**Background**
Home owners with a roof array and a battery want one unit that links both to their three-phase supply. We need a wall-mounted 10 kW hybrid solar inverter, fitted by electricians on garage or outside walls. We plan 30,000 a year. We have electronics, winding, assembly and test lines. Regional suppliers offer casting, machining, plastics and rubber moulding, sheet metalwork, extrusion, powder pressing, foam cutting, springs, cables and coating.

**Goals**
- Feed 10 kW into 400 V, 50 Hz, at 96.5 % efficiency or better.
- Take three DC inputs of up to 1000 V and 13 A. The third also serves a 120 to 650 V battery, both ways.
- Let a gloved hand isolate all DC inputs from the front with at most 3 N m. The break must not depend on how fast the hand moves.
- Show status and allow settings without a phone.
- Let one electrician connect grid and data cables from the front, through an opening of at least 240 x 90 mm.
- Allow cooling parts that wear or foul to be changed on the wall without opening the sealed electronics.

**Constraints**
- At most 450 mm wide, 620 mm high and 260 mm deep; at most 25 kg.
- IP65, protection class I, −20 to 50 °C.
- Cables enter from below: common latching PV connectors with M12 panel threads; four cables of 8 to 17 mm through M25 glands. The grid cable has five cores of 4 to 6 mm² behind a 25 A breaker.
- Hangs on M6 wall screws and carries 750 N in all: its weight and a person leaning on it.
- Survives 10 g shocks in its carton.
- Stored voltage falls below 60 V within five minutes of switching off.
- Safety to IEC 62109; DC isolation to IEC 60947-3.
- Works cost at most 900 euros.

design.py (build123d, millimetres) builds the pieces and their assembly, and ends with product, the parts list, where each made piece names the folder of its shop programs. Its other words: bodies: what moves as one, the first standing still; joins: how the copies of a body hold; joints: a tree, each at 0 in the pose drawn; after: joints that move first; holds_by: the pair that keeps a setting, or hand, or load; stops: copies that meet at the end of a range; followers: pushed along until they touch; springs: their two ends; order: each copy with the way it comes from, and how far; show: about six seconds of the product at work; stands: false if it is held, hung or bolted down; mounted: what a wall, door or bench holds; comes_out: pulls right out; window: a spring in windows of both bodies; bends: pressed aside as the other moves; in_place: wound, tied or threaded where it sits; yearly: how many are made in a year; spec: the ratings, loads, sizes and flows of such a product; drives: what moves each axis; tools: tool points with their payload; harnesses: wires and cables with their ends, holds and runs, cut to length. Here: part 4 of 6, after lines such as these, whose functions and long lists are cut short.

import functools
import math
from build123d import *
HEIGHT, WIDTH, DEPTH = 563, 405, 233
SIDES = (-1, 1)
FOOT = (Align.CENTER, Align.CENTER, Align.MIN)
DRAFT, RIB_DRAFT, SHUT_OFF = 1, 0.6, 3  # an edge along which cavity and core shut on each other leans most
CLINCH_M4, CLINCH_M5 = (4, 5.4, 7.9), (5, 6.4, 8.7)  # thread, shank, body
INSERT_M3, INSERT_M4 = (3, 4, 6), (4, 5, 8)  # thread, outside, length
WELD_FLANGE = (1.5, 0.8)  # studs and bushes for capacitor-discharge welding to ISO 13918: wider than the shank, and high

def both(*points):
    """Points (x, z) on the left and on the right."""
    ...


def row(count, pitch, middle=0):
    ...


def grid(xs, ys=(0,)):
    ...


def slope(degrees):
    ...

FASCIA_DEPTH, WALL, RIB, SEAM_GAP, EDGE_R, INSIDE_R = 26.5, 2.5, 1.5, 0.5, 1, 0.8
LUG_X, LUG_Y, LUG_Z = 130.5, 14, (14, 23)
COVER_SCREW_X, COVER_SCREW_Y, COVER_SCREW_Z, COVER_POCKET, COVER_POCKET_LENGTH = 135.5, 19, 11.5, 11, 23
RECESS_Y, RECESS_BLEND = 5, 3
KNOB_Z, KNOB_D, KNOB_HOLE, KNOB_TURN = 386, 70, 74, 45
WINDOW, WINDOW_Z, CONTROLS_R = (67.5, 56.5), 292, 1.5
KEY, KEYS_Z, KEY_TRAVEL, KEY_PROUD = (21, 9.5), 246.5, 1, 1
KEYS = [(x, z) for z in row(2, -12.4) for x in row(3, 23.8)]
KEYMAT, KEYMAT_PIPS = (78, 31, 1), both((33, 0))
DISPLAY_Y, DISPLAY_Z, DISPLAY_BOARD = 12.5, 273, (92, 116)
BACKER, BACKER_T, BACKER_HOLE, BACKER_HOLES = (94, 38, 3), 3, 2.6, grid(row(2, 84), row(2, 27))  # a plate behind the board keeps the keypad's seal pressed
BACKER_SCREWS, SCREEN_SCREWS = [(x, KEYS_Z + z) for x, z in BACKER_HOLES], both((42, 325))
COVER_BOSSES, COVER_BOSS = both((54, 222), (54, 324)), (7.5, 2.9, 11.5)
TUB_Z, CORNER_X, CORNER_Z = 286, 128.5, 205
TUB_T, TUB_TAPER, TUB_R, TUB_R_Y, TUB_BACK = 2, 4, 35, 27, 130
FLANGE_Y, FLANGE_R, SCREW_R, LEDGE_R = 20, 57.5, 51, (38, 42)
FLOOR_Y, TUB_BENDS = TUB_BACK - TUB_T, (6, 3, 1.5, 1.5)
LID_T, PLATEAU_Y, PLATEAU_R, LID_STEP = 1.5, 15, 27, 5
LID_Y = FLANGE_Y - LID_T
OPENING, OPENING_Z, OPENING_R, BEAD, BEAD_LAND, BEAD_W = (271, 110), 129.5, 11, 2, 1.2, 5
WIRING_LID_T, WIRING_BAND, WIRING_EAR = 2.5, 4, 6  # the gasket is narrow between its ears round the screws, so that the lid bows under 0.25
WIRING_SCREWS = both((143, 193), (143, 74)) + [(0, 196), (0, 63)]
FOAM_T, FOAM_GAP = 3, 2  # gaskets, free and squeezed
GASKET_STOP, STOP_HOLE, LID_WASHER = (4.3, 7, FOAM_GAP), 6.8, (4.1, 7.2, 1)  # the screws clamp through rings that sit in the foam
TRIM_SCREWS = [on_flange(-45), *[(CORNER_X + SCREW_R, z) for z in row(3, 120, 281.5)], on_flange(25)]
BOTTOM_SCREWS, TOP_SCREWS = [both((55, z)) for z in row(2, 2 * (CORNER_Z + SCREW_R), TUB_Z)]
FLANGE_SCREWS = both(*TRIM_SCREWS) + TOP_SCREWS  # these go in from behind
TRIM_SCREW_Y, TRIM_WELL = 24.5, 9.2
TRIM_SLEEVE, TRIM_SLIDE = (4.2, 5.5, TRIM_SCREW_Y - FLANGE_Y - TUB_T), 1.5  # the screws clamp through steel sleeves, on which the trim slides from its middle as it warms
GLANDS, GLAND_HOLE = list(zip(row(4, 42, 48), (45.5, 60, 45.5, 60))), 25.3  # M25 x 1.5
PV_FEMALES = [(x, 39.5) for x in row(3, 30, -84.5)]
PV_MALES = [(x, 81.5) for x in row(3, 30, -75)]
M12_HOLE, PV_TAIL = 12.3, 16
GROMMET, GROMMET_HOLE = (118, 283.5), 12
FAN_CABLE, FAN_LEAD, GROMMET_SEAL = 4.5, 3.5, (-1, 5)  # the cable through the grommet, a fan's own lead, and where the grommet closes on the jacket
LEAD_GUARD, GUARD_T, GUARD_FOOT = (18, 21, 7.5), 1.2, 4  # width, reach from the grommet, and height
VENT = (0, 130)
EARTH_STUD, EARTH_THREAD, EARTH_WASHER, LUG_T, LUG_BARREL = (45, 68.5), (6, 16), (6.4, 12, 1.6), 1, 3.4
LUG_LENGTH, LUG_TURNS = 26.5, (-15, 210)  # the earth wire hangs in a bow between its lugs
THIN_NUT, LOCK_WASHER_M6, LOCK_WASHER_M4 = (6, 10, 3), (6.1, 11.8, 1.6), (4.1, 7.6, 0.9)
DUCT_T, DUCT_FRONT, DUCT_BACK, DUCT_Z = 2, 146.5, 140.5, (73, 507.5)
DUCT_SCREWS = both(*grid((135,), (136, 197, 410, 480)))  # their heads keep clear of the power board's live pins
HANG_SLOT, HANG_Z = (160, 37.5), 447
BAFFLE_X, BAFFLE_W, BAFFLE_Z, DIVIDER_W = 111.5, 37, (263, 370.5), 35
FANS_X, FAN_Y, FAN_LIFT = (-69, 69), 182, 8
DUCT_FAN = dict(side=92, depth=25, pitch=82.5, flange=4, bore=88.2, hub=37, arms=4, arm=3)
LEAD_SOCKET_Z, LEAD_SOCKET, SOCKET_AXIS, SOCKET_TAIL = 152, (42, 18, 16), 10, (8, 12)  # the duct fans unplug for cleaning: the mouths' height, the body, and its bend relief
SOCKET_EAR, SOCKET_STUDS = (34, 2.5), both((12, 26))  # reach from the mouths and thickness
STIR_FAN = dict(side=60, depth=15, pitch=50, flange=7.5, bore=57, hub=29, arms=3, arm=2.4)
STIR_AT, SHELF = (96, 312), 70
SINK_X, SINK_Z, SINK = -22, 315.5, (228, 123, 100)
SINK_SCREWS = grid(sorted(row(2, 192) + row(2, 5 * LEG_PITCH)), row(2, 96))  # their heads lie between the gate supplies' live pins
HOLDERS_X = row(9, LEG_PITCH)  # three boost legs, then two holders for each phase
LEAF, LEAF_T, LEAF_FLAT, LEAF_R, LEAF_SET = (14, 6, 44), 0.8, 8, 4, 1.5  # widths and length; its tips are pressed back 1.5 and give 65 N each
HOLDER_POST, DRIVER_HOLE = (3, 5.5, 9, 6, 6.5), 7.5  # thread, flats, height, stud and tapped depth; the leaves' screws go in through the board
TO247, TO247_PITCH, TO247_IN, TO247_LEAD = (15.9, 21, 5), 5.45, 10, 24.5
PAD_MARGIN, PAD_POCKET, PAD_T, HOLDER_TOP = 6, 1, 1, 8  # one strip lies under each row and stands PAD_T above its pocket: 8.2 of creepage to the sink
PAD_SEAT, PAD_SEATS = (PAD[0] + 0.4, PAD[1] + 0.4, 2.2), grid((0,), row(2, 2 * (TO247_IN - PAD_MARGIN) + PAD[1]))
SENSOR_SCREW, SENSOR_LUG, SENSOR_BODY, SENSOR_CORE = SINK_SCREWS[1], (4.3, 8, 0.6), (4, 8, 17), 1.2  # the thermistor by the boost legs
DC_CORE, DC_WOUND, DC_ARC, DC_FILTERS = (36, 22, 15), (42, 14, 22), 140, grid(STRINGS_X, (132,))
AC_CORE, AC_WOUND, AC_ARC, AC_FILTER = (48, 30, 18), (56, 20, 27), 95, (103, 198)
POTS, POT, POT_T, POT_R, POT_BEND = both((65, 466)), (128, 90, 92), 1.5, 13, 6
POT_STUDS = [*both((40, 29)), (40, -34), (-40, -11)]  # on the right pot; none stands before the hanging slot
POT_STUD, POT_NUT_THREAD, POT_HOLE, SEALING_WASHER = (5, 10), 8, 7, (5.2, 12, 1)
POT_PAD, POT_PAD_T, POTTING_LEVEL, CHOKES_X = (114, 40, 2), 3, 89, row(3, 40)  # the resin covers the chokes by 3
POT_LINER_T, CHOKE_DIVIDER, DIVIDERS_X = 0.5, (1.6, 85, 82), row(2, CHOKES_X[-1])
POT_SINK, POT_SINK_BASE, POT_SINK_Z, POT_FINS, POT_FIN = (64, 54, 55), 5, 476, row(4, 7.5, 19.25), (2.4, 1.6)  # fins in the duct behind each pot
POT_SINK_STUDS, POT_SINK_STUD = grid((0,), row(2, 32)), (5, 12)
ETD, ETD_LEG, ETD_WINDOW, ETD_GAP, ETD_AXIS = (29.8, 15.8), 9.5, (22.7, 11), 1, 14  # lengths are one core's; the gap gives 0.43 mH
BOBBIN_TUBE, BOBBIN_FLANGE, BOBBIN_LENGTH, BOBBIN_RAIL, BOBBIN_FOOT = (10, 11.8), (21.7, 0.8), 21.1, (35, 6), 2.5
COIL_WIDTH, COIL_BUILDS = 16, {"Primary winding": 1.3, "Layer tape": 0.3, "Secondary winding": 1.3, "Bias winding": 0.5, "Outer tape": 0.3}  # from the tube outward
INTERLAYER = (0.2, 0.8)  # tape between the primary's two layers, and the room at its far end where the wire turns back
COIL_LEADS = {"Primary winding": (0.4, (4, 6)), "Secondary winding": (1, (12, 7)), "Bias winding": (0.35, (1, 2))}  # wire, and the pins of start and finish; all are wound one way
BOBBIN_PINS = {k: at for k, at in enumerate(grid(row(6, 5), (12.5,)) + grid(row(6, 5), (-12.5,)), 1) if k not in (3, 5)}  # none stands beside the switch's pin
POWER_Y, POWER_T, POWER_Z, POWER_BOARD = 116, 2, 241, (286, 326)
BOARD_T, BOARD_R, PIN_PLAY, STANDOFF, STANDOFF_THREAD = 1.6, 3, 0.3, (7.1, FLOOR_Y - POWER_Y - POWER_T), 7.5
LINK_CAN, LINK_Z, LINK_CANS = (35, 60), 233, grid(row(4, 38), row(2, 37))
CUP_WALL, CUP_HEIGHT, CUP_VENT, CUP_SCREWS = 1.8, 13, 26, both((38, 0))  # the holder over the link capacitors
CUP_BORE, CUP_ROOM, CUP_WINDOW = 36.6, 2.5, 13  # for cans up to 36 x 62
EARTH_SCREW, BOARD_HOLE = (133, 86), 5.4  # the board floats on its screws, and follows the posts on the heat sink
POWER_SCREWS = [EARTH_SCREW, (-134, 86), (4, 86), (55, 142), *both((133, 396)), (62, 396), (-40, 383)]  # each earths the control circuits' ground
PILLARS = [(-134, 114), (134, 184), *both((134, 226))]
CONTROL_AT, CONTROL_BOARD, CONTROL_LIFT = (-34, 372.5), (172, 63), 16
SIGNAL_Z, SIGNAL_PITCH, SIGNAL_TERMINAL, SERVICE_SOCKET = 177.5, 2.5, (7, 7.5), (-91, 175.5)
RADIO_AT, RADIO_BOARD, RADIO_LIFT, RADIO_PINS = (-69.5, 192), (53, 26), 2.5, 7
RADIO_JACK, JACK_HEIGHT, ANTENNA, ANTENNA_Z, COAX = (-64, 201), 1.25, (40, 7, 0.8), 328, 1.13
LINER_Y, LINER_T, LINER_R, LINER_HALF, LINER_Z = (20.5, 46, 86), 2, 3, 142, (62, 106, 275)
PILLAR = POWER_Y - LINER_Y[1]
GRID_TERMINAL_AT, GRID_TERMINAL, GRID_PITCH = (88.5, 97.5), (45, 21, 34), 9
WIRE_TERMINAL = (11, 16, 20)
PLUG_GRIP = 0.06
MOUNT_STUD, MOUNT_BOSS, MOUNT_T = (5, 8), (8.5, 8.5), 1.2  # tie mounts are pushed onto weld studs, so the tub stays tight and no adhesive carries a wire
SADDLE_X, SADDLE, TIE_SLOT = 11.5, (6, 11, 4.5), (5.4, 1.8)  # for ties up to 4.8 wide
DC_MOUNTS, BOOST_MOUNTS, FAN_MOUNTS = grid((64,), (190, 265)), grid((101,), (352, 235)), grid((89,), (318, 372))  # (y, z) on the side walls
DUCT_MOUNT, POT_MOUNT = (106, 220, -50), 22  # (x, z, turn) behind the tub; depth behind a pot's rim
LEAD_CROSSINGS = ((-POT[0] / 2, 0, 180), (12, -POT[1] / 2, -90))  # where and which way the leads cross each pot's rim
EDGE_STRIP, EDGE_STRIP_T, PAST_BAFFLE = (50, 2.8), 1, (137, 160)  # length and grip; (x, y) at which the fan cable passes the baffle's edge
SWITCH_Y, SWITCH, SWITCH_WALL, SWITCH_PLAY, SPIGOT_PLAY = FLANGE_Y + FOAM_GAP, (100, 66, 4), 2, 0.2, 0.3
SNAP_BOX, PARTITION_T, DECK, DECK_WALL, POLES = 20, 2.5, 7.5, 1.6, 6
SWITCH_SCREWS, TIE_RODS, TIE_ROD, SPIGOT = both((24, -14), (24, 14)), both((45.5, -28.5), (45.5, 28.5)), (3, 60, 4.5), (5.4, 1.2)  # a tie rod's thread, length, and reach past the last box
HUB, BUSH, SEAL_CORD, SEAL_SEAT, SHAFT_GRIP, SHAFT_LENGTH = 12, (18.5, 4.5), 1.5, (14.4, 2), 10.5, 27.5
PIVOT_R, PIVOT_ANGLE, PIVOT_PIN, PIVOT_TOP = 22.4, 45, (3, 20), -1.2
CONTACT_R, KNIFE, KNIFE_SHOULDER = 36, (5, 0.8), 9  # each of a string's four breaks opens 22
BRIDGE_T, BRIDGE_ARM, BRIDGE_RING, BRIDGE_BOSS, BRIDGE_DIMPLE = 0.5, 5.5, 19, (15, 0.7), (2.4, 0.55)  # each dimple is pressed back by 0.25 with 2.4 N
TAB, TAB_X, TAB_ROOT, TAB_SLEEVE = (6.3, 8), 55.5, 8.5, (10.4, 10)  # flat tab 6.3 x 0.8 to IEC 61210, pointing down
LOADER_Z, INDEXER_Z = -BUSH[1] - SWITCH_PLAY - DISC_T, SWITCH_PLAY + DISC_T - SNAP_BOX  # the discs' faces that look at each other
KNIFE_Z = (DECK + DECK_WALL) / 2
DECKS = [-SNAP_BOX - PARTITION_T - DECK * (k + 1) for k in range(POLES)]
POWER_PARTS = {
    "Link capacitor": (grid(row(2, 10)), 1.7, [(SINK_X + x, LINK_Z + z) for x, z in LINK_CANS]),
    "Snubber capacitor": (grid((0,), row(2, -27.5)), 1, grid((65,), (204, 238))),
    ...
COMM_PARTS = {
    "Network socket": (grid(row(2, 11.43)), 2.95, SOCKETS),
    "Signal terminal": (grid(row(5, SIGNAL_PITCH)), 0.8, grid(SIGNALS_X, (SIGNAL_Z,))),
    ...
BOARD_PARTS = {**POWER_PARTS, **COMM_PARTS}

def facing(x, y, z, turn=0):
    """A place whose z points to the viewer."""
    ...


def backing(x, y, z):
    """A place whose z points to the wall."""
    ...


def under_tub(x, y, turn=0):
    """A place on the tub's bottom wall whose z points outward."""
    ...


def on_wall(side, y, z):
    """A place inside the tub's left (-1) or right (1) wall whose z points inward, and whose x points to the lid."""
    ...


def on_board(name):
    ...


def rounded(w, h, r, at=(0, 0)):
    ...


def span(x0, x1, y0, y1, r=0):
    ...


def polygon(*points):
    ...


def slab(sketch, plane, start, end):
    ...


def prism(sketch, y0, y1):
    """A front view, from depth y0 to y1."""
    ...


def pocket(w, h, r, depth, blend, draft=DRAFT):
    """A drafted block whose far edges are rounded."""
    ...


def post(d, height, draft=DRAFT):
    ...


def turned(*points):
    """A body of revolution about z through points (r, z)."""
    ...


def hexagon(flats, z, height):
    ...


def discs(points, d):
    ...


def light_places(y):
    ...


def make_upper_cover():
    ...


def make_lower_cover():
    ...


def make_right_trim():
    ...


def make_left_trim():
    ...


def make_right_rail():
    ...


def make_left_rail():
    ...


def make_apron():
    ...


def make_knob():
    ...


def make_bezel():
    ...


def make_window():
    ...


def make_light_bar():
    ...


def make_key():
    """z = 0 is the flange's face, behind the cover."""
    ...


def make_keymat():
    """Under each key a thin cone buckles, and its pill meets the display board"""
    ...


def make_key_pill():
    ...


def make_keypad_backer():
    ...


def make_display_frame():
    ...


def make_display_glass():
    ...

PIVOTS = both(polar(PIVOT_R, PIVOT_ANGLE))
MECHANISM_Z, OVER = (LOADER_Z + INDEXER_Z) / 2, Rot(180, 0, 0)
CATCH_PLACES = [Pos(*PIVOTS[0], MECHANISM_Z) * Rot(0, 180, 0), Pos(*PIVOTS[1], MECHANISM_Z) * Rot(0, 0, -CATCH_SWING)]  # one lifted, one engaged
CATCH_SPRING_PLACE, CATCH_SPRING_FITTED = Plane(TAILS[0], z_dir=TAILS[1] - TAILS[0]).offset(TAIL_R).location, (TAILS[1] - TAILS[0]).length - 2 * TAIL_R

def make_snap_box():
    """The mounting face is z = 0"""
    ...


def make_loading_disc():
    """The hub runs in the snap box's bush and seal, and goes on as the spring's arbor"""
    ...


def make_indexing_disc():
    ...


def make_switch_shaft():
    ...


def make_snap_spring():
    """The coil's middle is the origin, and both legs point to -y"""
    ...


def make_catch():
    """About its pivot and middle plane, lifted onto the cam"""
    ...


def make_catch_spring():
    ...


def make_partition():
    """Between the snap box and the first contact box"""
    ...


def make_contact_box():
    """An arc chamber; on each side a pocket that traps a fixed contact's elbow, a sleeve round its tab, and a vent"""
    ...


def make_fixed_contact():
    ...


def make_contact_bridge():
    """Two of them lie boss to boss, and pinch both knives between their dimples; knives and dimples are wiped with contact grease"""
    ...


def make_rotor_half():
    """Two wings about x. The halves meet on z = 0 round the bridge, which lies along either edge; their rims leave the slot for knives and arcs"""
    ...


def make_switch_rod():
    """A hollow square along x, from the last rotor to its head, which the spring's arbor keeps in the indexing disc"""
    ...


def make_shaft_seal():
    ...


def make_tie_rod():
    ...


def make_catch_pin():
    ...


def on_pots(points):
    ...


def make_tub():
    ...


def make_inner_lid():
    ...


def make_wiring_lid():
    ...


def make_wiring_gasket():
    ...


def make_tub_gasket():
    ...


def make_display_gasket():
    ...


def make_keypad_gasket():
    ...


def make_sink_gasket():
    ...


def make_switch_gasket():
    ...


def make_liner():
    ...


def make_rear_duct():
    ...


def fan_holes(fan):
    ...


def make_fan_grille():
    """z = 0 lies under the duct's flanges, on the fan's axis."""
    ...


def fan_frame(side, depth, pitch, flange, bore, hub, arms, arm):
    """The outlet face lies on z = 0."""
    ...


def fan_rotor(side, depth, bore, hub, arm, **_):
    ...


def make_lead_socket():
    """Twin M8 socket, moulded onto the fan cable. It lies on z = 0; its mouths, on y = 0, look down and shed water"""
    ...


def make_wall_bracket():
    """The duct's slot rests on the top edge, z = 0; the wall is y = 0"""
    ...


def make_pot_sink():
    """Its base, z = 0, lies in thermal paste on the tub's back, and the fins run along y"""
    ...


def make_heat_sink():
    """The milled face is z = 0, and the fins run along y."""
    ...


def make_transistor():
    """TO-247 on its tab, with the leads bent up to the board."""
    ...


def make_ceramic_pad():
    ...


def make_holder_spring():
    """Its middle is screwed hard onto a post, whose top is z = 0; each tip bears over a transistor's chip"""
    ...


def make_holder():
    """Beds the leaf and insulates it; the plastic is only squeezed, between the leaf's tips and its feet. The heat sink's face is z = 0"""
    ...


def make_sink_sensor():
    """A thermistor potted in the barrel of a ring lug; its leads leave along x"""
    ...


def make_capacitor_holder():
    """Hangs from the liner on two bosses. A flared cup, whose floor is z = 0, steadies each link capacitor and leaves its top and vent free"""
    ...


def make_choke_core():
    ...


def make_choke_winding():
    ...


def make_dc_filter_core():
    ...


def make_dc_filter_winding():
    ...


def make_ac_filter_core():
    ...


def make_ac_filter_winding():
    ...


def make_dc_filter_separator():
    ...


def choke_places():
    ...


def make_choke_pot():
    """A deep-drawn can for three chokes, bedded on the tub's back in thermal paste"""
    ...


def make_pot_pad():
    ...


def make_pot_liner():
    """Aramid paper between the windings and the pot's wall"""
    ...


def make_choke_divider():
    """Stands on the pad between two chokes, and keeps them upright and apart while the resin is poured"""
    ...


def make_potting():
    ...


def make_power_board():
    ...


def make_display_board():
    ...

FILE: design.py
def pins(name, top=1):
    return slab(discs(*BOARD_PARTS[name][:2]), Plane.XY, -POWER_T - 2, top)


def boxed_part(name, w, h, height):
    with BuildPart() as p:
        extrude(rounded(w, h, 1), height)
        chamfer(p.edges().group_by(Axis.Z)[-1], 0.5)
        add(pins(name))
    return p.part


def make_link_capacitor():
    r, h = LINK_CAN[0] / 2, LINK_CAN[1]
    with BuildPart() as p:
        add(turned((0, 0), (r, 0), (r, 4), (r - 1, 5.5), (r, 7), (r, h - 1), (r - 1, h), (r - 3.5, h), (r - 3.5, h - 0.5), (0, h - 0.5)))
        add(pins("Link capacitor"))
    return p.part


def disc_part(t, d=22):
    with BuildPart() as p:
        add(prism(discs([(0, d / 2 + 2)], d), -t / 2, t / 2))
        fillet(p.edges().filter_by(GeomType.CIRCLE), 2)
        Box(13, 2.5, 7, align=FOOT)
        add(pins("Varistor"))
    return p.part


def sleeve(bore, outside, length):
    """A tube about the transformer's middle leg."""
    return facing(0, length / 2, ETD_AXIS) * washer(bore, outside, length)


def make_transformer_bobbin():
    (flange, t), (w, depth) = BOBBIN_FLANGE, BOBBIN_RAIL
    with BuildPart() as p:
        add(sleeve(BOBBIN_TUBE[0], flange, BOBBIN_LENGTH))
        add(sleeve(BOBBIN_TUBE[1], flange, BOBBIN_LENGTH - 2 * t), mode=Mode.SUBTRACT)
        with Locations(*grid((0,), row(2, BOBBIN_LENGTH - 2 * t + depth))):
            Box(w, depth, ETD_AXIS - ETD_LEG / 2, align=FOOT)
            Box(w - 2 * BOBBIN_FOOT, depth, BOBBIN_FOOT, align=FOOT, mode=Mode.SUBTRACT)
        add(pins("Transformer bobbin", BOBBIN_FOOT))
        add(sleeve(0, BOBBIN_TUBE[0], BOBBIN_LENGTH), mode=Mode.SUBTRACT)
    return p.part


def make_transformer_core(stock=0):
    """The outer legs of the two cores meet on z = 0; stock is what the grinder takes."""
    (w, length), (window, leg) = ETD, ETD_WINDOW
    with BuildPart() as p:
        add(slab(rounded(w, ETD_LEG, 0.5), Plane.XY, -length, stock))
        add(slab(discs([(0, 0)], window), Plane.XY, -leg, stock), mode=Mode.SUBTRACT)
        add(slab(discs([(0, 0)], ETD_LEG - 0.05), Plane.XY, -leg, stock - ETD_GAP / 2))
    return p.part


def make_interlayer_tape():
    (t, turn), middle = INTERLAYER, BOBBIN_TUBE[1] + COIL_BUILDS["Primary winding"]
    with BuildPart() as p:
        with Locations((0, turn / 2)):
            add(sleeve(middle - t, middle + t, COIL_WIDTH - turn))
    return p.part


def coil_layer(name):
    """The room that a winding or tape fills; a winding's ends go down beside the flange and are wrapped round their pins."""
    builds = list(COIL_BUILDS.values())[:list(COIL_BUILDS).index(name) + 1]
    outside, (wire, numbers), (_, pin, _) = BOBBIN_TUBE[1] + 2 * sum(builds), COIL_LEADS.get(name, (0, ())), POWER_PARTS["Transformer bobbin"]
    with BuildPart() as p:
        add(sleeve(outside - 2 * builds[-1], outside, COIL_WIDTH))
        layered = name == "Primary winding"
        if layered:
            add(make_interlayer_tape(), mode=Mode.SUBTRACT)
        for (x, y), across in zip(map(BOBBIN_PINS.get, numbers), row(2, layered * (builds[-1] + INTERLAYER[0]), outside - builds[-1])):
            way, low = Vector(0, y).normalized(), Vector(x, 0, BOBBIN_FOOT / 2)
            start, beside = Vector(0, 0, ETD_AXIS) + (low - (0, 0, ETD_AXIS)).normalized() * across / 2, way * (COIL_WIDTH / 2 + 1)
            with BuildLine():
                lead = FilletPolyline(start + beside / 2, start + beside, low + beside, low + (0, y), radius=0.8)
            with BuildSketch(Plane(lead @ 0, z_dir=way)):
                Circle(wire / 2)
            sweep()
            with Locations(low + (0, y)):
                Cylinder(pin / 2 + wire, BOBBIN_FOOT - 0.5)
                Cylinder(pin / 2 + 0.02, BOBBIN_FOOT, mode=Mode.SUBTRACT)
    return p.part


def spring_terminal(name, size, ways, pitch, mouth):
    """A wire mouth and a release slot for each way."""
    with BuildPart() as p:
        add(boxed_part(name, *size))
        with BuildSketch(Plane.XY.offset(size[2])):
            with Locations(*grid(row(ways, pitch), (-size[1] / 5,))):
                RectangleRounded(mouth, mouth, mouth / 3)
            with Locations(*grid(row(ways, pitch), (size[1] / 4,))):
                Rectangle(0.7 * mouth, 0.7 * mouth)
        extrude(amount=-size[2] / 3, mode=Mode.SUBTRACT)
    return p.part


def small_terminal(name):
    ways = len(COMM_PARTS[name][0])
    return spring_terminal(name, (ways * SIGNAL_PITCH + 1, *SIGNAL_TERMINAL), ways, SIGNAL_PITCH, 1.9)


def make_board_header():
    with BuildPart() as p:
        Box(76.5, 5, CONTROL_LIFT, align=FOOT)
        add(pins("Board header", CONTROL_LIFT + 3))
    return p.part


def make_radio_header():
    with BuildPart() as p:
        Box(RADIO_PINS * 2.54, RADIO_LIFT, RADIO_LIFT, align=FOOT)
        add(pins("Radio header", RADIO_LIFT + 3))
    return p.part


def make_antenna():
    """Stuck behind the upper cover, outside the metal of tub and lid"""
    with BuildPart() as p:
        extrude(rounded(*ANTENNA[:2], 1), ANTENNA[2])
    return p.part


def make_network_socket():
    with BuildPart() as p:
        add(boxed_part("Network socket", 16, 21, 13.5))
        add(prism(polygon((-5.9, 4.5), (-2, 4.5), (-2, 1.5), (2, 1.5), (2, 4.5), (5.9, 4.5), (5.9, 11.5), (-5.9, 11.5)), -11, 4), mode=Mode.SUBTRACT)  # RJ45
    return p.part


def tie_mount(*sides):
    """Its boss grips a stud on z = 0. On each of these sides a saddle carries a bundle along y, and a tie passes under it"""
    (w, length, _), (boss, height), saddles = SADDLE, MOUNT_BOSS, [side * SADDLE_X for side in sides]
    with BuildPart() as p:
        extrude(span(min(saddles[0] - w / 2, -length / 2), saddles[-1] + w / 2, -length / 2, length / 2, 1), MOUNT_T)
        with BuildSketch():
            with Locations(*grid(saddles)):
                RectangleRounded(w, length, 1)
        extrude(amount=SADDLE[2])
        fillet(p.edges().group_by(Axis.Z)[-1], 0.6)
        with Locations(*[(x, 0, MOUNT_T) for x in saddles]):
            Box(w, *TIE_SLOT, align=FOOT, mode=Mode.SUBTRACT)
        add(post(boss, height))
        Cylinder((MOUNT_STUD[0] - PLUG_GRIP) / 2, height, align=FOOT, mode=Mode.SUBTRACT)
        Cylinder(POT_HOLE / 2, 1, align=FOOT, mode=Mode.SUBTRACT)  # clears the stud's flange
    return p.part


def make_edge_strip():
    """Drawn with its jaws spread on a cut edge, z = 0, that wiring crosses: a pot's wall with its liner, or the duct's baffle"""
    (length, grip), t, gap = EDGE_STRIP, EDGE_STRIP_T, POT_T + POT_LINER_T
    with BuildPart() as p:
        with BuildSketch(Plane.XZ):
            add(span(-gap - t, t, -grip, t, 0.8 * t))
            add(span(-gap, 0, -grip, 0), mode=Mode.SUBTRACT)
        extrude(amount=length / 2, both=True)
    return p.part


def guard_hood(inset):
    """Over the grommet and along +x."""
    w, reach, height = LEAD_GUARD
    return Pos(reach, 0) * pocket(2 * (reach - inset) + w, w - 2 * inset, 4 - inset, height - inset, 2.2 - inset, SHUT_OFF)


def make_lead_guard():
    """Stuck to the tub's floor, z = 0; it keeps the fan cable's cores from the pins behind the power board"""
    w, reach, _ = LEAD_GUARD
    with BuildPart() as p:
        add(guard_hood(0))
        extrude(span(-w / 2 - GUARD_FOOT, 2 * reach + w, *row(2, w + 2 * GUARD_FOOT), 3), GUARD_T)
        fillet(p.edges(Select.NEW).group_by(Axis.Z)[-1], GUARD_T / 2)
        add(guard_hood(GUARD_T), mode=Mode.SUBTRACT)
        split(bisect_by=Plane((reach, 0, 0), z_dir=(-1, 0, -slope(3))))
    return p.part


# Entries: z = 0 is the tub's outer face
def make_gland_body():
    with BuildPart() as p:
        add(hexagon(30, 1, 6.2))
        add(turned((0, -9), (11.8, -9), (12.5, -8.3), (12.5, 1.5), (12.9, 1.5), (12.9, 19.8), (0, 19.8)))  # M25 x 1.5
        add(turned((0, -9), (8.9, -9), (8.9, 7.2), (10.8, 7.2), (10.8, 20), (0, 20)), mode=Mode.SUBTRACT)
    return p.part


def make_gland_seal():
    return turned((8.5, 7.2), (10.75, 7.2), (10.75, 21), (9.1, 27.9), (8.5, 27.9))


def make_gland_ring():
    return washer(25.2, 30, 1)


def make_gland_cap():
    with BuildPart() as p:
        add(slab(discs([(0, 0)], 28.8), Plane.XY, 8.2, 30))
        fillet(p.edges().group_by(Axis.Z)[-1], 3)
        add(hexagon(30, 8.2, 17))
        add(turned((0, 7), (12.95, 7), (12.95, 20.1), (10.8, 21.1), (9.2, 27.9), (9.2, 31), (0, 31)), mode=Mode.SUBTRACT)
    return p.part


def make_gland_plug():
    return turned((0, 26), (6.5, 26), (6.5, 9), (8.2, 9), (8.9, 11), (8.9, 20), (8.5, 22), (8.5, 28), (0, 28))


def locknut(d, flats, height):
    with BuildPart() as p:
        add(hexagon(flats, TUB_T, height), rotation=(180, 0, 0))
        Cylinder(d / 2, 4 * height, mode=Mode.SUBTRACT)
    return p.part


def pv_base():
    with BuildPart() as p:
        add(turned((0, -PV_TAIL), (4.5, -PV_TAIL), (4.5, -11), (6, -11), (6, 0), (9.4, 0), (9.4, 4), (0, 4)))  # M12 panel thread
        Box(20, 16, 50, mode=Mode.INTERSECT)
    return p.part


def make_pv_female():
    """PV female: barrel 8 x 22.5 with a step of 9.2, and two latch arms."""
    with BuildPart() as p:
        add(pv_base())
        add(turned((2.1, 4), (4.6, 4), (4.6, 8.5), (4, 8.5), (4, 26.5), (2.1, 26.5)))
        with Locations(Rot(0, 0, 0), Rot(0, 0, 180)):
            add(prism(polygon((6.6, 4), (8, 4), (8, 14), (9, 14), (7.6, 19), (6.6, 19)), -2, 2))
    return p.part


def make_pv_male():
    """PV male: sleeve 12, mouth 9.7 x 5, bore 8.1 x 23, pin 4, and two pockets for the latches."""
    with BuildPart() as p:
        add(pv_base())
        Cylinder(6, 27, align=FOOT)
        with BuildSketch(Plane.XY.offset(17)):
            RectangleRounded(18.8, 7.5, 1.5)
            with Locations(*grid(row(2, 14.6))):
                Rectangle(2, 4.6, mode=Mode.SUBTRACT)
        extrude(amount=10)
        add(turned((2, 4), (4.05, 4), (4.05, 22), (4.85, 22), (4.85, 27), (0, 27), (0, 13), (2, 13)), mode=Mode.SUBTRACT)
    return p.part


def make_vent():
    with BuildPart() as p:
        add(hexagon(17, 0, 3))
        add(turned((3, -8), (6, -8), (6, 0), (7.8, 0), (7.8, 5), (6.5, 6), (0, 6), (0, 2), (3, 2)))
    return p.part


def make_grommet():
    r, (low, high) = GROMMET_HOLE / 2, GROMMET_SEAL
    with BuildPart() as p:
        add(turned((0, low), (r - 2, low), (r - 1.5, -TUB_T - 2), (r - 0.5, -TUB_T - 2), (r + 0.8, -TUB_T), (r, -TUB_T), (r, 0), (9, 0), (9, 1.5), (5.5, 2.5), (4.5, high), (0, high)))
        Hole(FAN_CABLE / 2 - PLUG_GRIP)  # closes on the cable's jacket
    return p.part


# Fasteners
def screw(d, length, head, height, point=0.12):
    """The head bears on z = 0; point is the length of the tip in diameters."""
    with BuildPart() as p:
        with BuildSketch(Plane.XZ):
            with BuildLine():
                tip = d / 2 - min(point, 0.4) * d
                Polyline((0.28 * head, height), (0, height), (0, -length), (tip, -length), (d / 2, point * d - length), (d / 2, 0), (head / 2, 0), (head / 2, 0.3 * height))
                RadiusArc((head / 2, 0.3 * height), (0.28 * head, height), -0.45 * head)
            make_face()
        revolve(axis=Axis.Z)
        with BuildSketch(Plane.XY.offset(height)):
            RegularPolygon(0.31 * d, 6, major_radius=False)
        extrude(amount=-0.6 * height, mode=Mode.SUBTRACT)
    return p.part


def tapping_screw(d, length):
    return screw(d, length, 1.9 * d, 0.83 * d, 0.8)


def washer(bore, outside, t):
    return turned((bore / 2, 0), (outside / 2, 0), (outside / 2, t), (bore / 2, t))


def clinch_nut(d, shank, body):
    return turned((d / 2, -0.9), (shank / 2, -0.9), (shank / 2, 0), (body / 2, 0), (body / 2, 2), (d / 2, 2))


def brass_insert(d, outside, length):
    return turned((d / 2, -length), (outside / 2, -length), (outside / 2, 0), (d / 2, 0))


def weld_stud(d, length):
    """The flange is welded to the sheet at z = 0."""
    with BuildPart() as p:
        Cylinder(d / 2, length, align=FOOT)
        chamfer(p.edges().sort_by(Axis.Z)[-1], 0.4)
        Cylinder((d + WELD_FLANGE[0]) / 2, WELD_FLANGE[1], align=FOOT)
    return p.part


def make_board_standoff():
    with BuildPart() as p:
        add(weld_stud(*STANDOFF))
        with Locations((0, 0, STANDOFF[1])):
            Hole(2, STANDOFF_THREAD)
    return p.part


def hex_spacer(d, flats, length):
    with BuildPart() as p:
        add(hexagon(flats, 0, length))
        Cylinder(d / 2, length, align=FOOT, mode=Mode.SUBTRACT)
    return p.part


def make_tie_nut():
    with BuildPart() as p:
        add(hex_spacer(3, 5.5, 2.4))
        add(turned((1.5, 2.4), (2.6, 2.4), (2.2, 4), (1.5, 4)))  # nylon insert
    return p.part


def make_pot_nut():
    """Its cap shuts the way along the thread, and its flange covers the sealing washer"""
    with BuildPart() as p:
        Cylinder(3.8, 11, align=FOOT)
        fillet(p.edges().sort_by(Axis.Z)[-1], 3)
        add([hexagon(8, 0, 5), turned((0, 0), (5.9, 0), (5.9, 1), (0, 2.2))])
        Cylinder(POT_STUD[0] / 2, POT_NUT_THREAD, align=FOOT, mode=Mode.SUBTRACT)
    return p.part


def hex_pillar(d, flats, height, stud, tapped):
    with BuildPart() as p:
        add(hexagon(flats, 0, height))
        add(slab(discs([(0, 0)], d), Plane.XY, -stud, 0))
        with Locations((0, 0, height)):
            Hole(d / 2, tapped)
    return p.part


def ring_lug(hole, outside):
    """Ring terminal for 6 mm2; the wire leaves along x."""
    with BuildPart() as p:
        add(washer(hole, outside, LUG_T))
        add(slab(span(outside / 2 - 1, 13, -2.4, 2.4), Plane.XY, 0, LUG_T))
        add(slab(discs([(0, LUG_BARREL)], 2 * LUG_BARREL - 0.1), Plane.YZ, 12.2, LUG_LENGTH))
        add(slab(discs([(0, LUG_BARREL)], 5.2), Plane.YZ, 18, LUG_LENGTH), mode=Mode.SUBTRACT)
    return p.part


# Where the copies stand
POT_PLACES = [facing(x, FLOOR_Y, z) for x, z in POTS]
SINK_PLACE = facing(SINK_X, TUB_BACK, SINK_Z)
HOLDER_PLACES = [SINK_PLACE * Pos(x, 0) for x in HOLDERS_X]
DEVICE_PLACES = [place * Rot(0, 0, turn) * Pos(0, TO247_IN) for place in HOLDER_PLACES for turn in (0, 180)]
POT_SINK_PLACES = [backing(x, TUB_BACK, POT_SINK_Z) for x, _ in POTS]
SWITCH_PLACE = facing(0, SWITCH_Y, KNOB_Z)
SWITCHED_ON = SWITCH_PLACE * Rot(0, 0, -KNOB_TURN / 2)
POLE_PLACES = [SWITCH_PLACE * Pos(0, 0, z + KNIFE_Z) for z in DECKS]
BRIDGE_PLACES = [place * turn for place in POLE_PLACES for turn in (Location(), OVER)]
ROTOR_PLACES = [SWITCHED_ON * Pos(0, 0, z + KNIFE_Z) * turn for z in DECKS for turn in (Location(), OVER)]
TAB_PLACES = [place * Pos(side * TAB_X, -TAB_ROOT - TAB[1]) for place in POLE_PLACES for side in SIDES]
GLAND_PLACES = [under_tub(x, y, 30) for x, y in GLANDS]
FAN_TOP = DUCT_Z[0] + FAN_LIFT + DUCT_FAN["depth"]
FAN_PLACES = [Pos(x, FAN_Y, FAN_TOP) * Rot(0, 180, 0) for x in FANS_X]
LEAD_SOCKET_PLACE = backing(0, TUB_BACK, LEAD_SOCKET_Z) * Rot(0, 0, 180)
STIR_PLACE = facing(STIR_AT[0], LINER_Y[1] + STIR_FAN["depth"], STIR_AT[1])
DIODE_PLACES = DEVICE_PLACES[0:4:2]  # the two solar inputs feed one way only
TRANSISTOR_PLACES = DEVICE_PLACES[1:4:2] + DEVICE_PLACES[4:]
STUD_PLACE, SENSOR_PLACE = facing(EARTH_STUD[0], FLOOR_Y, EARTH_STUD[1]), SINK_PLACE * Pos(*SENSOR_SCREW, TUB_T) * Rot(0, 0, 180)
CUP_PLACE = facing(SINK_X, POWER_Y - LINK_CAN[1] - CUP_ROOM, LINK_Z)
TRANSFORMER_PLACE, = on_board("Transformer bobbin")
LUG_PLACES = [STUD_PLACE * Pos(0, 0, WELD_FLANGE[1] + EARTH_WASHER[2] + THIN_NUT[2]) * Rot(0, 0, LUG_TURNS[0]), facing(EARTH_SCREW[0], POWER_Y, EARTH_SCREW[1], LUG_TURNS[1])]
STRIP_PLACES = [place * Pos(x, y, POT[2]) * Rot(0, 0, turn) for place, (x, y, turn) in zip(POT_PLACES, LEAD_CROSSINGS)]
MOUNT_PLACES = [*[place * Pos(0, SADDLE_X, -POT_MOUNT) * Rot(0, 90, 0) * Rot(0, 0, -90) for place in STRIP_PLACES], *[on_wall(-1, *at) for at in BOOST_MOUNTS],
                on_wall(1, *FAN_MOUNTS[0]) * Rot(0, 0, 180), backing(DUCT_MOUNT[0], TUB_BACK, DUCT_MOUNT[1]) * Rot(0, 0, -DUCT_MOUNT[2])]
TWIN_MOUNT_PLACES = [*[on_wall(-1, *at) for at in DC_MOUNTS], on_wall(1, *FAN_MOUNTS[1])]
BAFFLE_STRIP_PLACE = Pos(BAFFLE_X + BAFFLE_W / 2, PAST_BAFFLE[1], BAFFLE_Z[0]) * Rot(0, 90, 0)

if __name__ == "__main__":
    key, light_bar, grille = make_key(), make_light_bar(), make_fan_grille()
    duct_fan, duct_rotor = fan_frame(**DUCT_FAN), fan_rotor(**DUCT_FAN)
    transistor, ceramic_pad, holder = make_transistor(), make_ceramic_pad(), make_holder()
    pot, pot_pad, potting, choke_core, choke_winding = make_choke_pot(), make_pot_pad(), make_potting(), make_choke_core(), make_choke_winding()
    dc_core, dc_winding, ac_core, ac_winding = make_dc_filter_core(), make_dc_filter_winding(), make_ac_filter_core(), make_ac_filter_winding()
    link_capacitor, varistor, grid_varistor, network_socket = make_link_capacitor(), disc_part(9.5), disc_part(7), make_network_socket()
    input_capacitor, filter_capacitor = boxed_part("Input capacitor", 42, 24, 28), boxed_part("Filter capacitor", 18, 32, 33)
    relay, current_sensor, bleeder = boxed_part("Relay", 16, 30, 24), boxed_part("Current sensor", 19, 16, 14), boxed_part("Bleeder resistor", 13, 9, 25)
    wire_terminal, radio_header = spring_terminal("Wire terminal", WIRE_TERMINAL, 1, 0, 5), make_radio_header()
    signal_terminal, short_terminal = small_terminal("Signal terminal"), small_terminal("Short terminal")
    gland_body, gland_seal, gland_cap, gland_plug, gland_nut = make_gland_body(), make_gland_seal(), make_gland_cap(), make_gland_plug(), locknut(25, 32, 6)
    gland_ring, pv_female, pv_male, m12_nut = make_gland_ring(), make_pv_female(), make_pv_male(), locknut(12, 16, 4)
    nut_m4, nut_m5, insert, standoff = clinch_nut(*CLINCH_M4), clinch_nut(*CLINCH_M5), brass_insert(*INSERT_M4), make_board_standoff()
    pot_stud, pot_nut, dc_separator, transformer_core = weld_stud(*POT_STUD), make_pot_nut(), make_dc_filter_separator(), make_transformer_core()
    pillar, spacer, sealing_washer = hex_pillar(4, 8, PILLAR, 8, 10), hex_spacer(3, 5.5, CONTROL_LIFT), washer(*SEALING_WASHER)
    button_m4, button_m4x8, pan_m3, pan_m5 = screw(4, 10, 7.6, 2.2), screw(4, 8, 7.6, 2.2), screw(3, 8, 5.6, 2.4), screw(5, 8, 9.5, 3.7)
    gasket_stop, lid_washer, trim_sleeve = washer(*GASKET_STOP), washer(*LID_WASHER), washer(*TRIM_SLEEVE)
    pot_liner, choke_divider, pot_sink, fin_stud = make_pot_liner(), make_choke_divider(), make_pot_sink(), weld_stud(*POT_SINK_STUD)
    line_capacitor, earth_capacitor = boxed_part("Line capacitor", 18, 10, 18), disc_part(6, 16)
    holder_spring, holder_post, key_pill, backer_screw = make_holder_spring(), hex_pillar(*HOLDER_POST), make_key_pill(), tapping_screw(2.2, 9.5)
    pan_m4x8, pan_m4x10, button_m3 = screw(4, 8, 8, 3.1), screw(4, 10, 8, 3.1), screw(3, 6, 5.7, 1.65)
    mount_stud, single_mount, twin_mount, edge_strip = weld_stud(*MOUNT_STUD), tie_mount(1), tie_mount(*SIDES), make_edge_strip()
    display_screw, comm_screw, boss_screw = tapping_screw(2.2, 6.5), tapping_screw(2.9, 9.5), tapping_screw(3.5, 9.5)
    fan_screw, stir_screw = tapping_screw(3.5, 32), tapping_screw(4.8, 13)
    catch, catch_pin, contact_box, rotor_half = make_catch(), make_catch_pin(), make_contact_box(), make_rotor_half()
    fixed_contact, contact_bridge = make_fixed_contact(), make_contact_bridge()
    tie_rod, tie_nut, tie_insert = make_tie_rod(), make_tie_nut(), brass_insert(*INSERT_M3)

    assembly = Compound(children=[
        Location() * make_tub(),  # Tub-1
        Location() * make_inner_lid(),  # Inner lid-1
        Location() * make_upper_cover(),  # Upper cover-1
        Location() * make_lower_cover(),  # Lower cover-1
        Location() * make_left_trim(),  # Left trim-1
        Location() * make_right_trim(),  # Right trim-1
        Location() * make_left_rail(),  # Left rail-1
        Location() * make_right_rail(),  # Right rail-1
        Location() * make_apron(),  # Apron-1
        Location() * make_liner(),  # Liner-1
        Location() * make_rear_duct(),  # Rear duct-1
        Pos(0, DEPTH, HANG_Z) * make_wall_bracket(),  # Wall bracket-1
        backing(0, FLANGE_Y, TUB_Z) * make_tub_gasket(),  # Tub gasket-1
        facing(0, PLATEAU_Y - BEAD + FOAM_T, OPENING_Z) * make_wiring_gasket(),  # Wiring gasket-1
        facing(0, PLATEAU_Y - BEAD, OPENING_Z) * make_wiring_lid(),  # Wiring lid-1
        *[facing(x, LID_Y, z) * nut_m4 for x, z in FLANGE_SCREWS],  # Lid nut
        *[backing(x, PLATEAU_Y + LID_T, z) * nut_m4 for x, z in WIRING_SCREWS],  # Wiring nut
        *[backing(x, TRIM_SCREW_Y, z) * button_m4 for x, z in both(*TRIM_SCREWS)],  # Trim screw
        *[backing(x, FLANGE_Y + TUB_T, z) * trim_sleeve for x, z in both(*TRIM_SCREWS)],  # Trim sleeve

        *[backing(x, FLANGE_Y + TUB_T, z) * button_m4x8 for x, z in TOP_SCREWS],  # Top screw
        *[backing(x, FLANGE_Y + TUB_T, z) * nut_m4 for x, z in BOTTOM_SCREWS],  # Tub nut
        *[facing(x, LID_Y, z) * pan_m4x8 for x, z in BOTTOM_SCREWS],  # Bottom screw
        *[facing(x, PLATEAU_Y, z) * gasket_stop for x, z in WIRING_SCREWS],  # Wiring spacer
        *[facing(x, PLATEAU_Y - BEAD - WIRING_LID_T, z) * lid_washer for x, z in WIRING_SCREWS],  # Wiring washer
        *[facing(x, PLATEAU_Y - BEAD - WIRING_LID_T - LID_WASHER[2], z) * button_m4 for x, z in WIRING_SCREWS],  # Wiring screw
        *[Pos(side * COVER_SCREW_X, COVER_SCREW_Y, LUG_Z[0]) * Rot(180, 0, 0) * insert for side in SIDES],  # Insert
        *[Pos(side * COVER_SCREW_X, COVER_SCREW_Y, COVER_SCREW_Z) * Rot(180, 0, 0) * button_m4 for side in SIDES],  # Cover screw

        facing(0, 0, KNOB_Z) * make_knob(),  # Knob-1
        SWITCH_PLACE * make_snap_box(),  # Snap box-1
        *[SWITCH_PLACE * Pos(*at) * insert for at in SWITCH_SCREWS],  # Switch insert
        *[SWITCH_PLACE * Pos(*at, -SNAP_BOX) * OVER * tie_insert for at in TIE_RODS],  # Tie insert
        SWITCH_PLACE * Pos(0, 0, SEAL_SEAT[1] - BUSH[1] - SEAL_CORD / 2) * make_shaft_seal(),  # Shaft seal-1
        SWITCH_PLACE * Pos(0, 0, -SWITCH_PLAY - SHAFT_GRIP) * make_switch_shaft(),  # Switch shaft-1
        SWITCHED_ON * Pos(0, 0, LOADER_Z) * make_loading_disc(),  # Loading disc-1
        SWITCHED_ON * Pos(0, 0, MECHANISM_Z) * make_snap_spring(),  # Snap spring-1
        SWITCHED_ON * Pos(0, 0, INDEXER_Z) * make_indexing_disc(),  # Indexing disc-1
        *[SWITCH_PLACE * Pos(*at, PIVOT_TOP) * OVER * catch_pin for at in PIVOTS],  # Catch pin
        *[SWITCH_PLACE * place * catch for place in CATCH_PLACES],  # Catch
        SWITCH_PLACE * CATCH_SPRING_PLACE * make_catch_spring(),  # Catch spring-1
        SWITCH_PLACE * Pos(0, 0, -SNAP_BOX - PARTITION_T) * make_partition(),  # Partition-1
        *[SWITCH_PLACE * Pos(0, 0, z) * contact_box for z in DECKS],  # Contact box
        *[place * Rot(0, turn, 0) * Pos(0, 0, -KNIFE[1] / 2) * fixed_contact for place in POLE_PLACES for turn in (180, 0)],  # Fixed contact
        *[place * rotor_half for place in ROTOR_PLACES],  # Rotor half
        *[place * OVER * Pos(0, 0, -BRIDGE_T - BRIDGE_BOSS[1]) * contact_bridge for place in BRIDGE_PLACES],  # Contact bridge
        ROTOR_PLACES[-2] * Pos(0, 0, -DECK / 2) * Rot(0, 0, 90) * Rot(0, -90, 0) * make_switch_rod(),  # Switch rod-1
        *[SWITCH_PLACE * Pos(*at, DECKS[-1] - SPIGOT[1] - TIE_ROD[2]) * OVER * tie_rod for at in TIE_RODS],  # Tie rod
        *[SWITCH_PLACE * Pos(*at, DECKS[-1] - SPIGOT[1]) * OVER * tie_nut for at in TIE_RODS],  # Tie nut
        backing(0, FLANGE_Y, KNOB_Z) * make_switch_gasket(),  # Switch gasket-1
        *[SWITCH_PLACE * Pos(*at) * gasket_stop for at in SWITCH_SCREWS],  # Switch spacer
        *[facing(x, LID_Y, KNOB_Z + z) * button_m4 for x, z in SWITCH_SCREWS],  # Switch screw
        facing(0, RECESS_Y + WALL, WINDOW_Z) * make_bezel(),  # Bezel-1
        facing(0, RECESS_Y + WALL / 2, WINDOW_Z) * make_window(),  # Window-1
        light_places(DISPLAY_Y)[0] * light_bar,  # Fault light bar-1
        light_places(DISPLAY_Y)[1] * light_bar,  # Run light bar-1
        *[facing(x, RECESS_Y + WALL, KEYS_Z + z) * key for x, z in KEYS],  # Key
        facing(0, DISPLAY_Y - KEYMAT[2], KEYS_Z) * make_keypad_gasket(),  # Keypad gasket-1
        facing(0, DISPLAY_Y, KEYS_Z) * make_keymat(),  # Keymat-1
        *[facing(x, DISPLAY_Y, KEYS_Z + z) * key_pill for x, z in KEYS],  # Key pill
        facing(0, DISPLAY_Y, WINDOW_Z) * make_display_frame(),  # Display frame-1
        facing(0, DISPLAY_Y, WINDOW_Z) * make_display_glass(),  # Display glass-1
        facing(0, DISPLAY_Y + BOARD_T, DISPLAY_Z) * make_display_board(),  # Display board-1
        *[backing(x, DISPLAY_Y + BOARD_T, z) * display_screw for x, z in SCREEN_SCREWS],  # Display screw
        backing(0, DISPLAY_Y + BOARD_T, KEYS_Z) * make_keypad_backer(),  # Keypad backer-1
        *[backing(x, DISPLAY_Y + BOARD_T + BACKER_T, z) * backer_screw for x, z in BACKER_SCREWS],  # Backer screw
        facing(0, PLATEAU_Y, DISPLAY_Z) * make_display_gasket(),  # Display gasket-1
        *[backing(x, PLATEAU_Y + LID_T, z) * boss_screw for x, z in COVER_BOSSES],  # Boss screw

        *[place * gland_body for place in GLAND_PLACES],  # Gland body
        *[place * gland_seal for place in GLAND_PLACES],  # Gland seal
        *[place * gland_ring for place in GLAND_PLACES],  # Gland ring
        *[place * gland_cap for place in GLAND_PLACES],  # Gland cap
        *[place * gland_plug for place in GLAND_PLACES],  # Gland plug
        *[place * gland_nut for place in GLAND_PLACES],  # Gland locknut
        *[under_tub(x, y) * pv_female for x, y in PV_FEMALES],  # PV female
        *[under_tub(x, y) * pv_male for x, y in PV_MALES],  # PV male
        *[under_tub(x, y, 30) * m12_nut for x, y in PV_FEMALES + PV_MALES],  # PV locknut
        backing(VENT[0], TUB_BACK, VENT[1]) * make_vent(),  # Vent-1
        backing(VENT[0], TUB_BACK, VENT[1]) * m12_nut,  # Vent locknut-1
        backing(GROMMET[0], TUB_BACK, GROMMET[1]) * make_grommet(),  # Grommet-1
        facing(GROMMET[0], FLOOR_Y, GROMMET[1]) * make_lead_guard(),  # Lead guard-1
        STUD_PLACE * weld_stud(*EARTH_THREAD),  # Earth stud-1
        STUD_PLACE * Pos(0, 0, WELD_FLANGE[1]) * washer(*EARTH_WASHER),  # Earth washer-1
        LUG_PLACES[0] * Pos(0, 0, -THIN_NUT[2]) * hex_spacer(*THIN_NUT),  # Stud nut-1
        LUG_PLACES[0] * ring_lug(6.4, 12),  # Earth lug-1
        LUG_PLACES[0] * Pos(0, 0, LUG_T) * washer(*LOCK_WASHER_M6),  # Stud lock washer-1
        LUG_PLACES[0] * Pos(0, 0, LUG_T + LOCK_WASHER_M6[2]) * hex_spacer(6, 10, 5.2),  # Earth nut-1

        *[backing(x, TUB_BACK + DUCT_T, z) * nut_m5 for x, z in DUCT_SCREWS],  # Duct nut
        *[facing(x, FLOOR_Y, z) * sealing_washer for x, z in DUCT_SCREWS],  # Duct washer
        *[facing(x, FLOOR_Y - SEALING_WASHER[2], z) * pan_m5 for x, z in DUCT_SCREWS],  # Duct screw
        *[Pos(x, FAN_Y, DUCT_Z[0]) * grille for x in FANS_X],  # Fan grille
        *[place * duct_fan for place in FAN_PLACES],  # Duct fan frame
        *[place * duct_rotor for place in FAN_PLACES],  # Duct fan rotor
        *[Pos(x + a, FAN_Y + b, FAN_TOP) * fan_screw for x in FANS_X for a, b in fan_holes(DUCT_FAN)],  # Fan screw
        LEAD_SOCKET_PLACE * make_lead_socket(),  # Lead socket-1
        *[LEAD_SOCKET_PLACE * Pos(*at) * mount_stud for at in SOCKET_STUDS],  # Socket stud
        *[LEAD_SOCKET_PLACE * Pos(*at, SOCKET_EAR[1]) * pot_nut for at in SOCKET_STUDS],  # Socket nut
        STIR_PLACE * fan_frame(**STIR_FAN),  # Stirring fan frame-1
        STIR_PLACE * fan_rotor(**STIR_FAN),  # Stirring fan rotor-1
        *[STIR_PLACE * Pos(a, b, STIR_FAN["depth"] + LINER_T) * stir_screw for a, b in fan_holes(STIR_FAN)],  # Shelf screw

        SINK_PLACE * make_heat_sink(),  # Heat sink-1
        SINK_PLACE * Pos(0, 0, -FOAM_GAP) * make_sink_gasket(),  # Sink gasket-1
        SENSOR_PLACE * make_sink_sensor(),  # Sink sensor-1
        *[SINK_PLACE * Pos(*at, TUB_T + SENSOR_LUG[2] * (at == SENSOR_SCREW)) * pan_m4x10 for at in SINK_SCREWS],  # Sink screw
        *[SINK_PLACE * Pos(*at) * ceramic_pad for at in PAD_SEATS],  # Ceramic pad
        *[place * Pos(0, 0, PAD_T) * transistor for place in TRANSISTOR_PLACES],  # Transistor
        *[place * Pos(0, 0, PAD_T) * transistor for place in DIODE_PLACES],  # Boost diode
        *[place * holder for place in HOLDER_PLACES],  # Holder
        *[place * holder_post for place in HOLDER_PLACES],  # Holder post
        *[place * Pos(0, 0, HOLDER_POST[2]) * holder_spring for place in HOLDER_PLACES],  # Holder spring
        *[place * Pos(0, 0, HOLDER_POST[2] + LEAF_T) * button_m3 for place in HOLDER_PLACES],  # Holder screw
        *[place * pot for place in POT_PLACES],  # Choke pot
        *[backing(x, FLOOR_Y, z) * pot_stud for x, z in on_pots(POT_STUDS)],  # Pot stud
        *[place * Pos(0, 0, POT_T) * pot_pad for place in POT_PLACES],  # Pot pad
        *[place * pot_liner for place in POT_PLACES],  # Pot liner
        *[place * Pos(x, 0, POT_T + POT_PAD_T) * choke_divider for place in POT_PLACES for x in DIVIDERS_X],  # Choke divider
        *[place * choke * choke_core for place in POT_PLACES for choke in choke_places()],  # Choke core
        *[place * choke * choke_winding for place in POT_PLACES for choke in choke_places()],  # Choke winding
        *[place * potting for place in POT_PLACES],  # Potting
        *[backing(x, TUB_BACK, z) * sealing_washer for x, z in on_pots(POT_STUDS)],  # Pot washer
        *[backing(x, TUB_BACK + SEALING_WASHER[2], z) * pot_nut for x, z in on_pots(POT_STUDS)],  # Pot nut
        *[place * pot_sink for place in POT_SINK_PLACES],  # Pot sink
        *[place * Pos(*at) * fin_stud for place in POT_SINK_PLACES for at in POT_SINK_STUDS],  # Pot sink stud
        *[place * Pos(*at, POT_SINK_BASE) * pot_nut for place in POT_SINK_PLACES for at in POT_SINK_STUDS],  # Pot sink nut

        *[facing(x, FLOOR_Y, z) * standoff for x, z in POWER_SCREWS + PILLARS],  # Board standoff
        facing(0, POWER_Y + POWER_T, POWER_Z) * make_power_board(),  # Power board-1
        LUG_PLACES[1] * ring_lug(4.3, 9.5),  # Board lug-1
        LUG_PLACES[1] * Pos(0, 0, LUG_T) * washer(*LOCK_WASHER_M4),  # Board lock washer-1
        LUG_PLACES[1] * Pos(0, 0, LUG_T + LOCK_WASHER_M4[2]) * pan_m4x10,  # Earth screw-1
        *[facing(x, POWER_Y, z) * pan_m4x8 for x, z in POWER_SCREWS[1:]],  # Board screw
        *[place * link_capacitor for place in on_board("Link capacitor")],  # Link capacitor
        CUP_PLACE * make_capacitor_holder(),  # Capacitor holder-1
        *[facing(SINK_X + x, LINER_Y[1] - LINER_T, LINK_Z + z) * comm_screw for x, z in CUP_SCREWS],  # Capacitor screw
        *[place * input_capacitor for place in on_board("Input capacitor")],  # Input capacitor
        *[place * filter_capacitor for place in on_board("Filter capacitor")],  # Filter capacitor
        *[place * filter_capacitor for place in on_board("Snubber capacitor")],  # Snubber capacitor
        *[place * relay for place in on_board("Relay")],  # Relay
        *[place * current_sensor for place in on_board("Current sensor")],  # Current sensor
        *[place * varistor for place in on_board("Varistor")],  # Varistor
        *[place * grid_varistor for place in on_board("Grid varistor")],  # Grid varistor
        *[place * line_capacitor for place in on_board("Line capacitor")],  # Line capacitor
        *[place * earth_capacitor for place in on_board("Earth capacitor")],  # Earth capacitor
        on_board("Earth arrester")[0] * varistor,  # Earth arrester-1
        on_board("Precharge resistor")[0] * varistor,  # Precharge resistor-1
        *[place * bleeder for place in on_board("Bleeder resistor")],  # Bleeder resistor
        on_board("Precharge relay")[0] * boxed_part("Precharge relay", 19, 32, 27),  # Precharge relay-1
        on_board("Test relay")[0] * boxed_part("Test relay", 30, 8, 10),  # Test relay-1
        on_board("Mains supply")[0] * boxed_part("Mains supply", 27.4, 52.5, 23),  # Mains supply-1
        *[place * wire_terminal for place in on_board("Wire terminal")],  # Wire terminal
        on_board("Residual sensor")[0] * boxed_part("Residual sensor", 46, 26, 24),  # Residual sensor-1
        TRANSFORMER_PLACE * make_transformer_bobbin(),  # Transformer bobbin-1
        TRANSFORMER_PLACE * coil_layer("Primary winding"),  # Primary winding-1
        TRANSFORMER_PLACE * make_interlayer_tape(),  # Interlayer tape-1
        TRANSFORMER_PLACE * coil_layer("Layer tape"),  # Layer tape-1
        TRANSFORMER_PLACE * coil_layer("Secondary winding"),  # Secondary winding-1
        TRANSFORMER_PLACE * coil_layer("Bias winding"),  # Bias winding-1
        TRANSFORMER_PLACE * coil_layer("Outer tape"),  # Outer tape-1
        *[TRANSFORMER_PLACE * place(0, 0, ETD_AXIS) * transformer_core for place in (facing, backing)],  # Transformer core
        on_board("Supply fuse")[0] * boxed_part("Supply fuse", 7, 34, 7),  # Supply fuse-1
        on_board("Grid terminal")[0] * spring_terminal("Grid terminal", GRID_TERMINAL, 5, GRID_PITCH, 6.5),  # Grid terminal-1
        on_board("Board header")[0] * make_board_header(),  # Board header-1
        *[facing(x, POWER_Y - DC_WOUND[2] / 2, z) * dc_core for x, z in DC_FILTERS],  # DC filter core
        *[place * Pos(0, 0, DC_WOUND[2] / 2) * dc_separator for place in on_board("DC filter winding")[::2]],  # DC filter separator
        *[place * Pos(0, 0, DC_WOUND[2] / 2) * dc_winding for place in on_board("DC filter winding")],  # DC filter winding
        facing(AC_FILTER[0], POWER_Y - AC_WOUND[2] / 2, AC_FILTER[1]) * ac_core,  # AC filter core-1
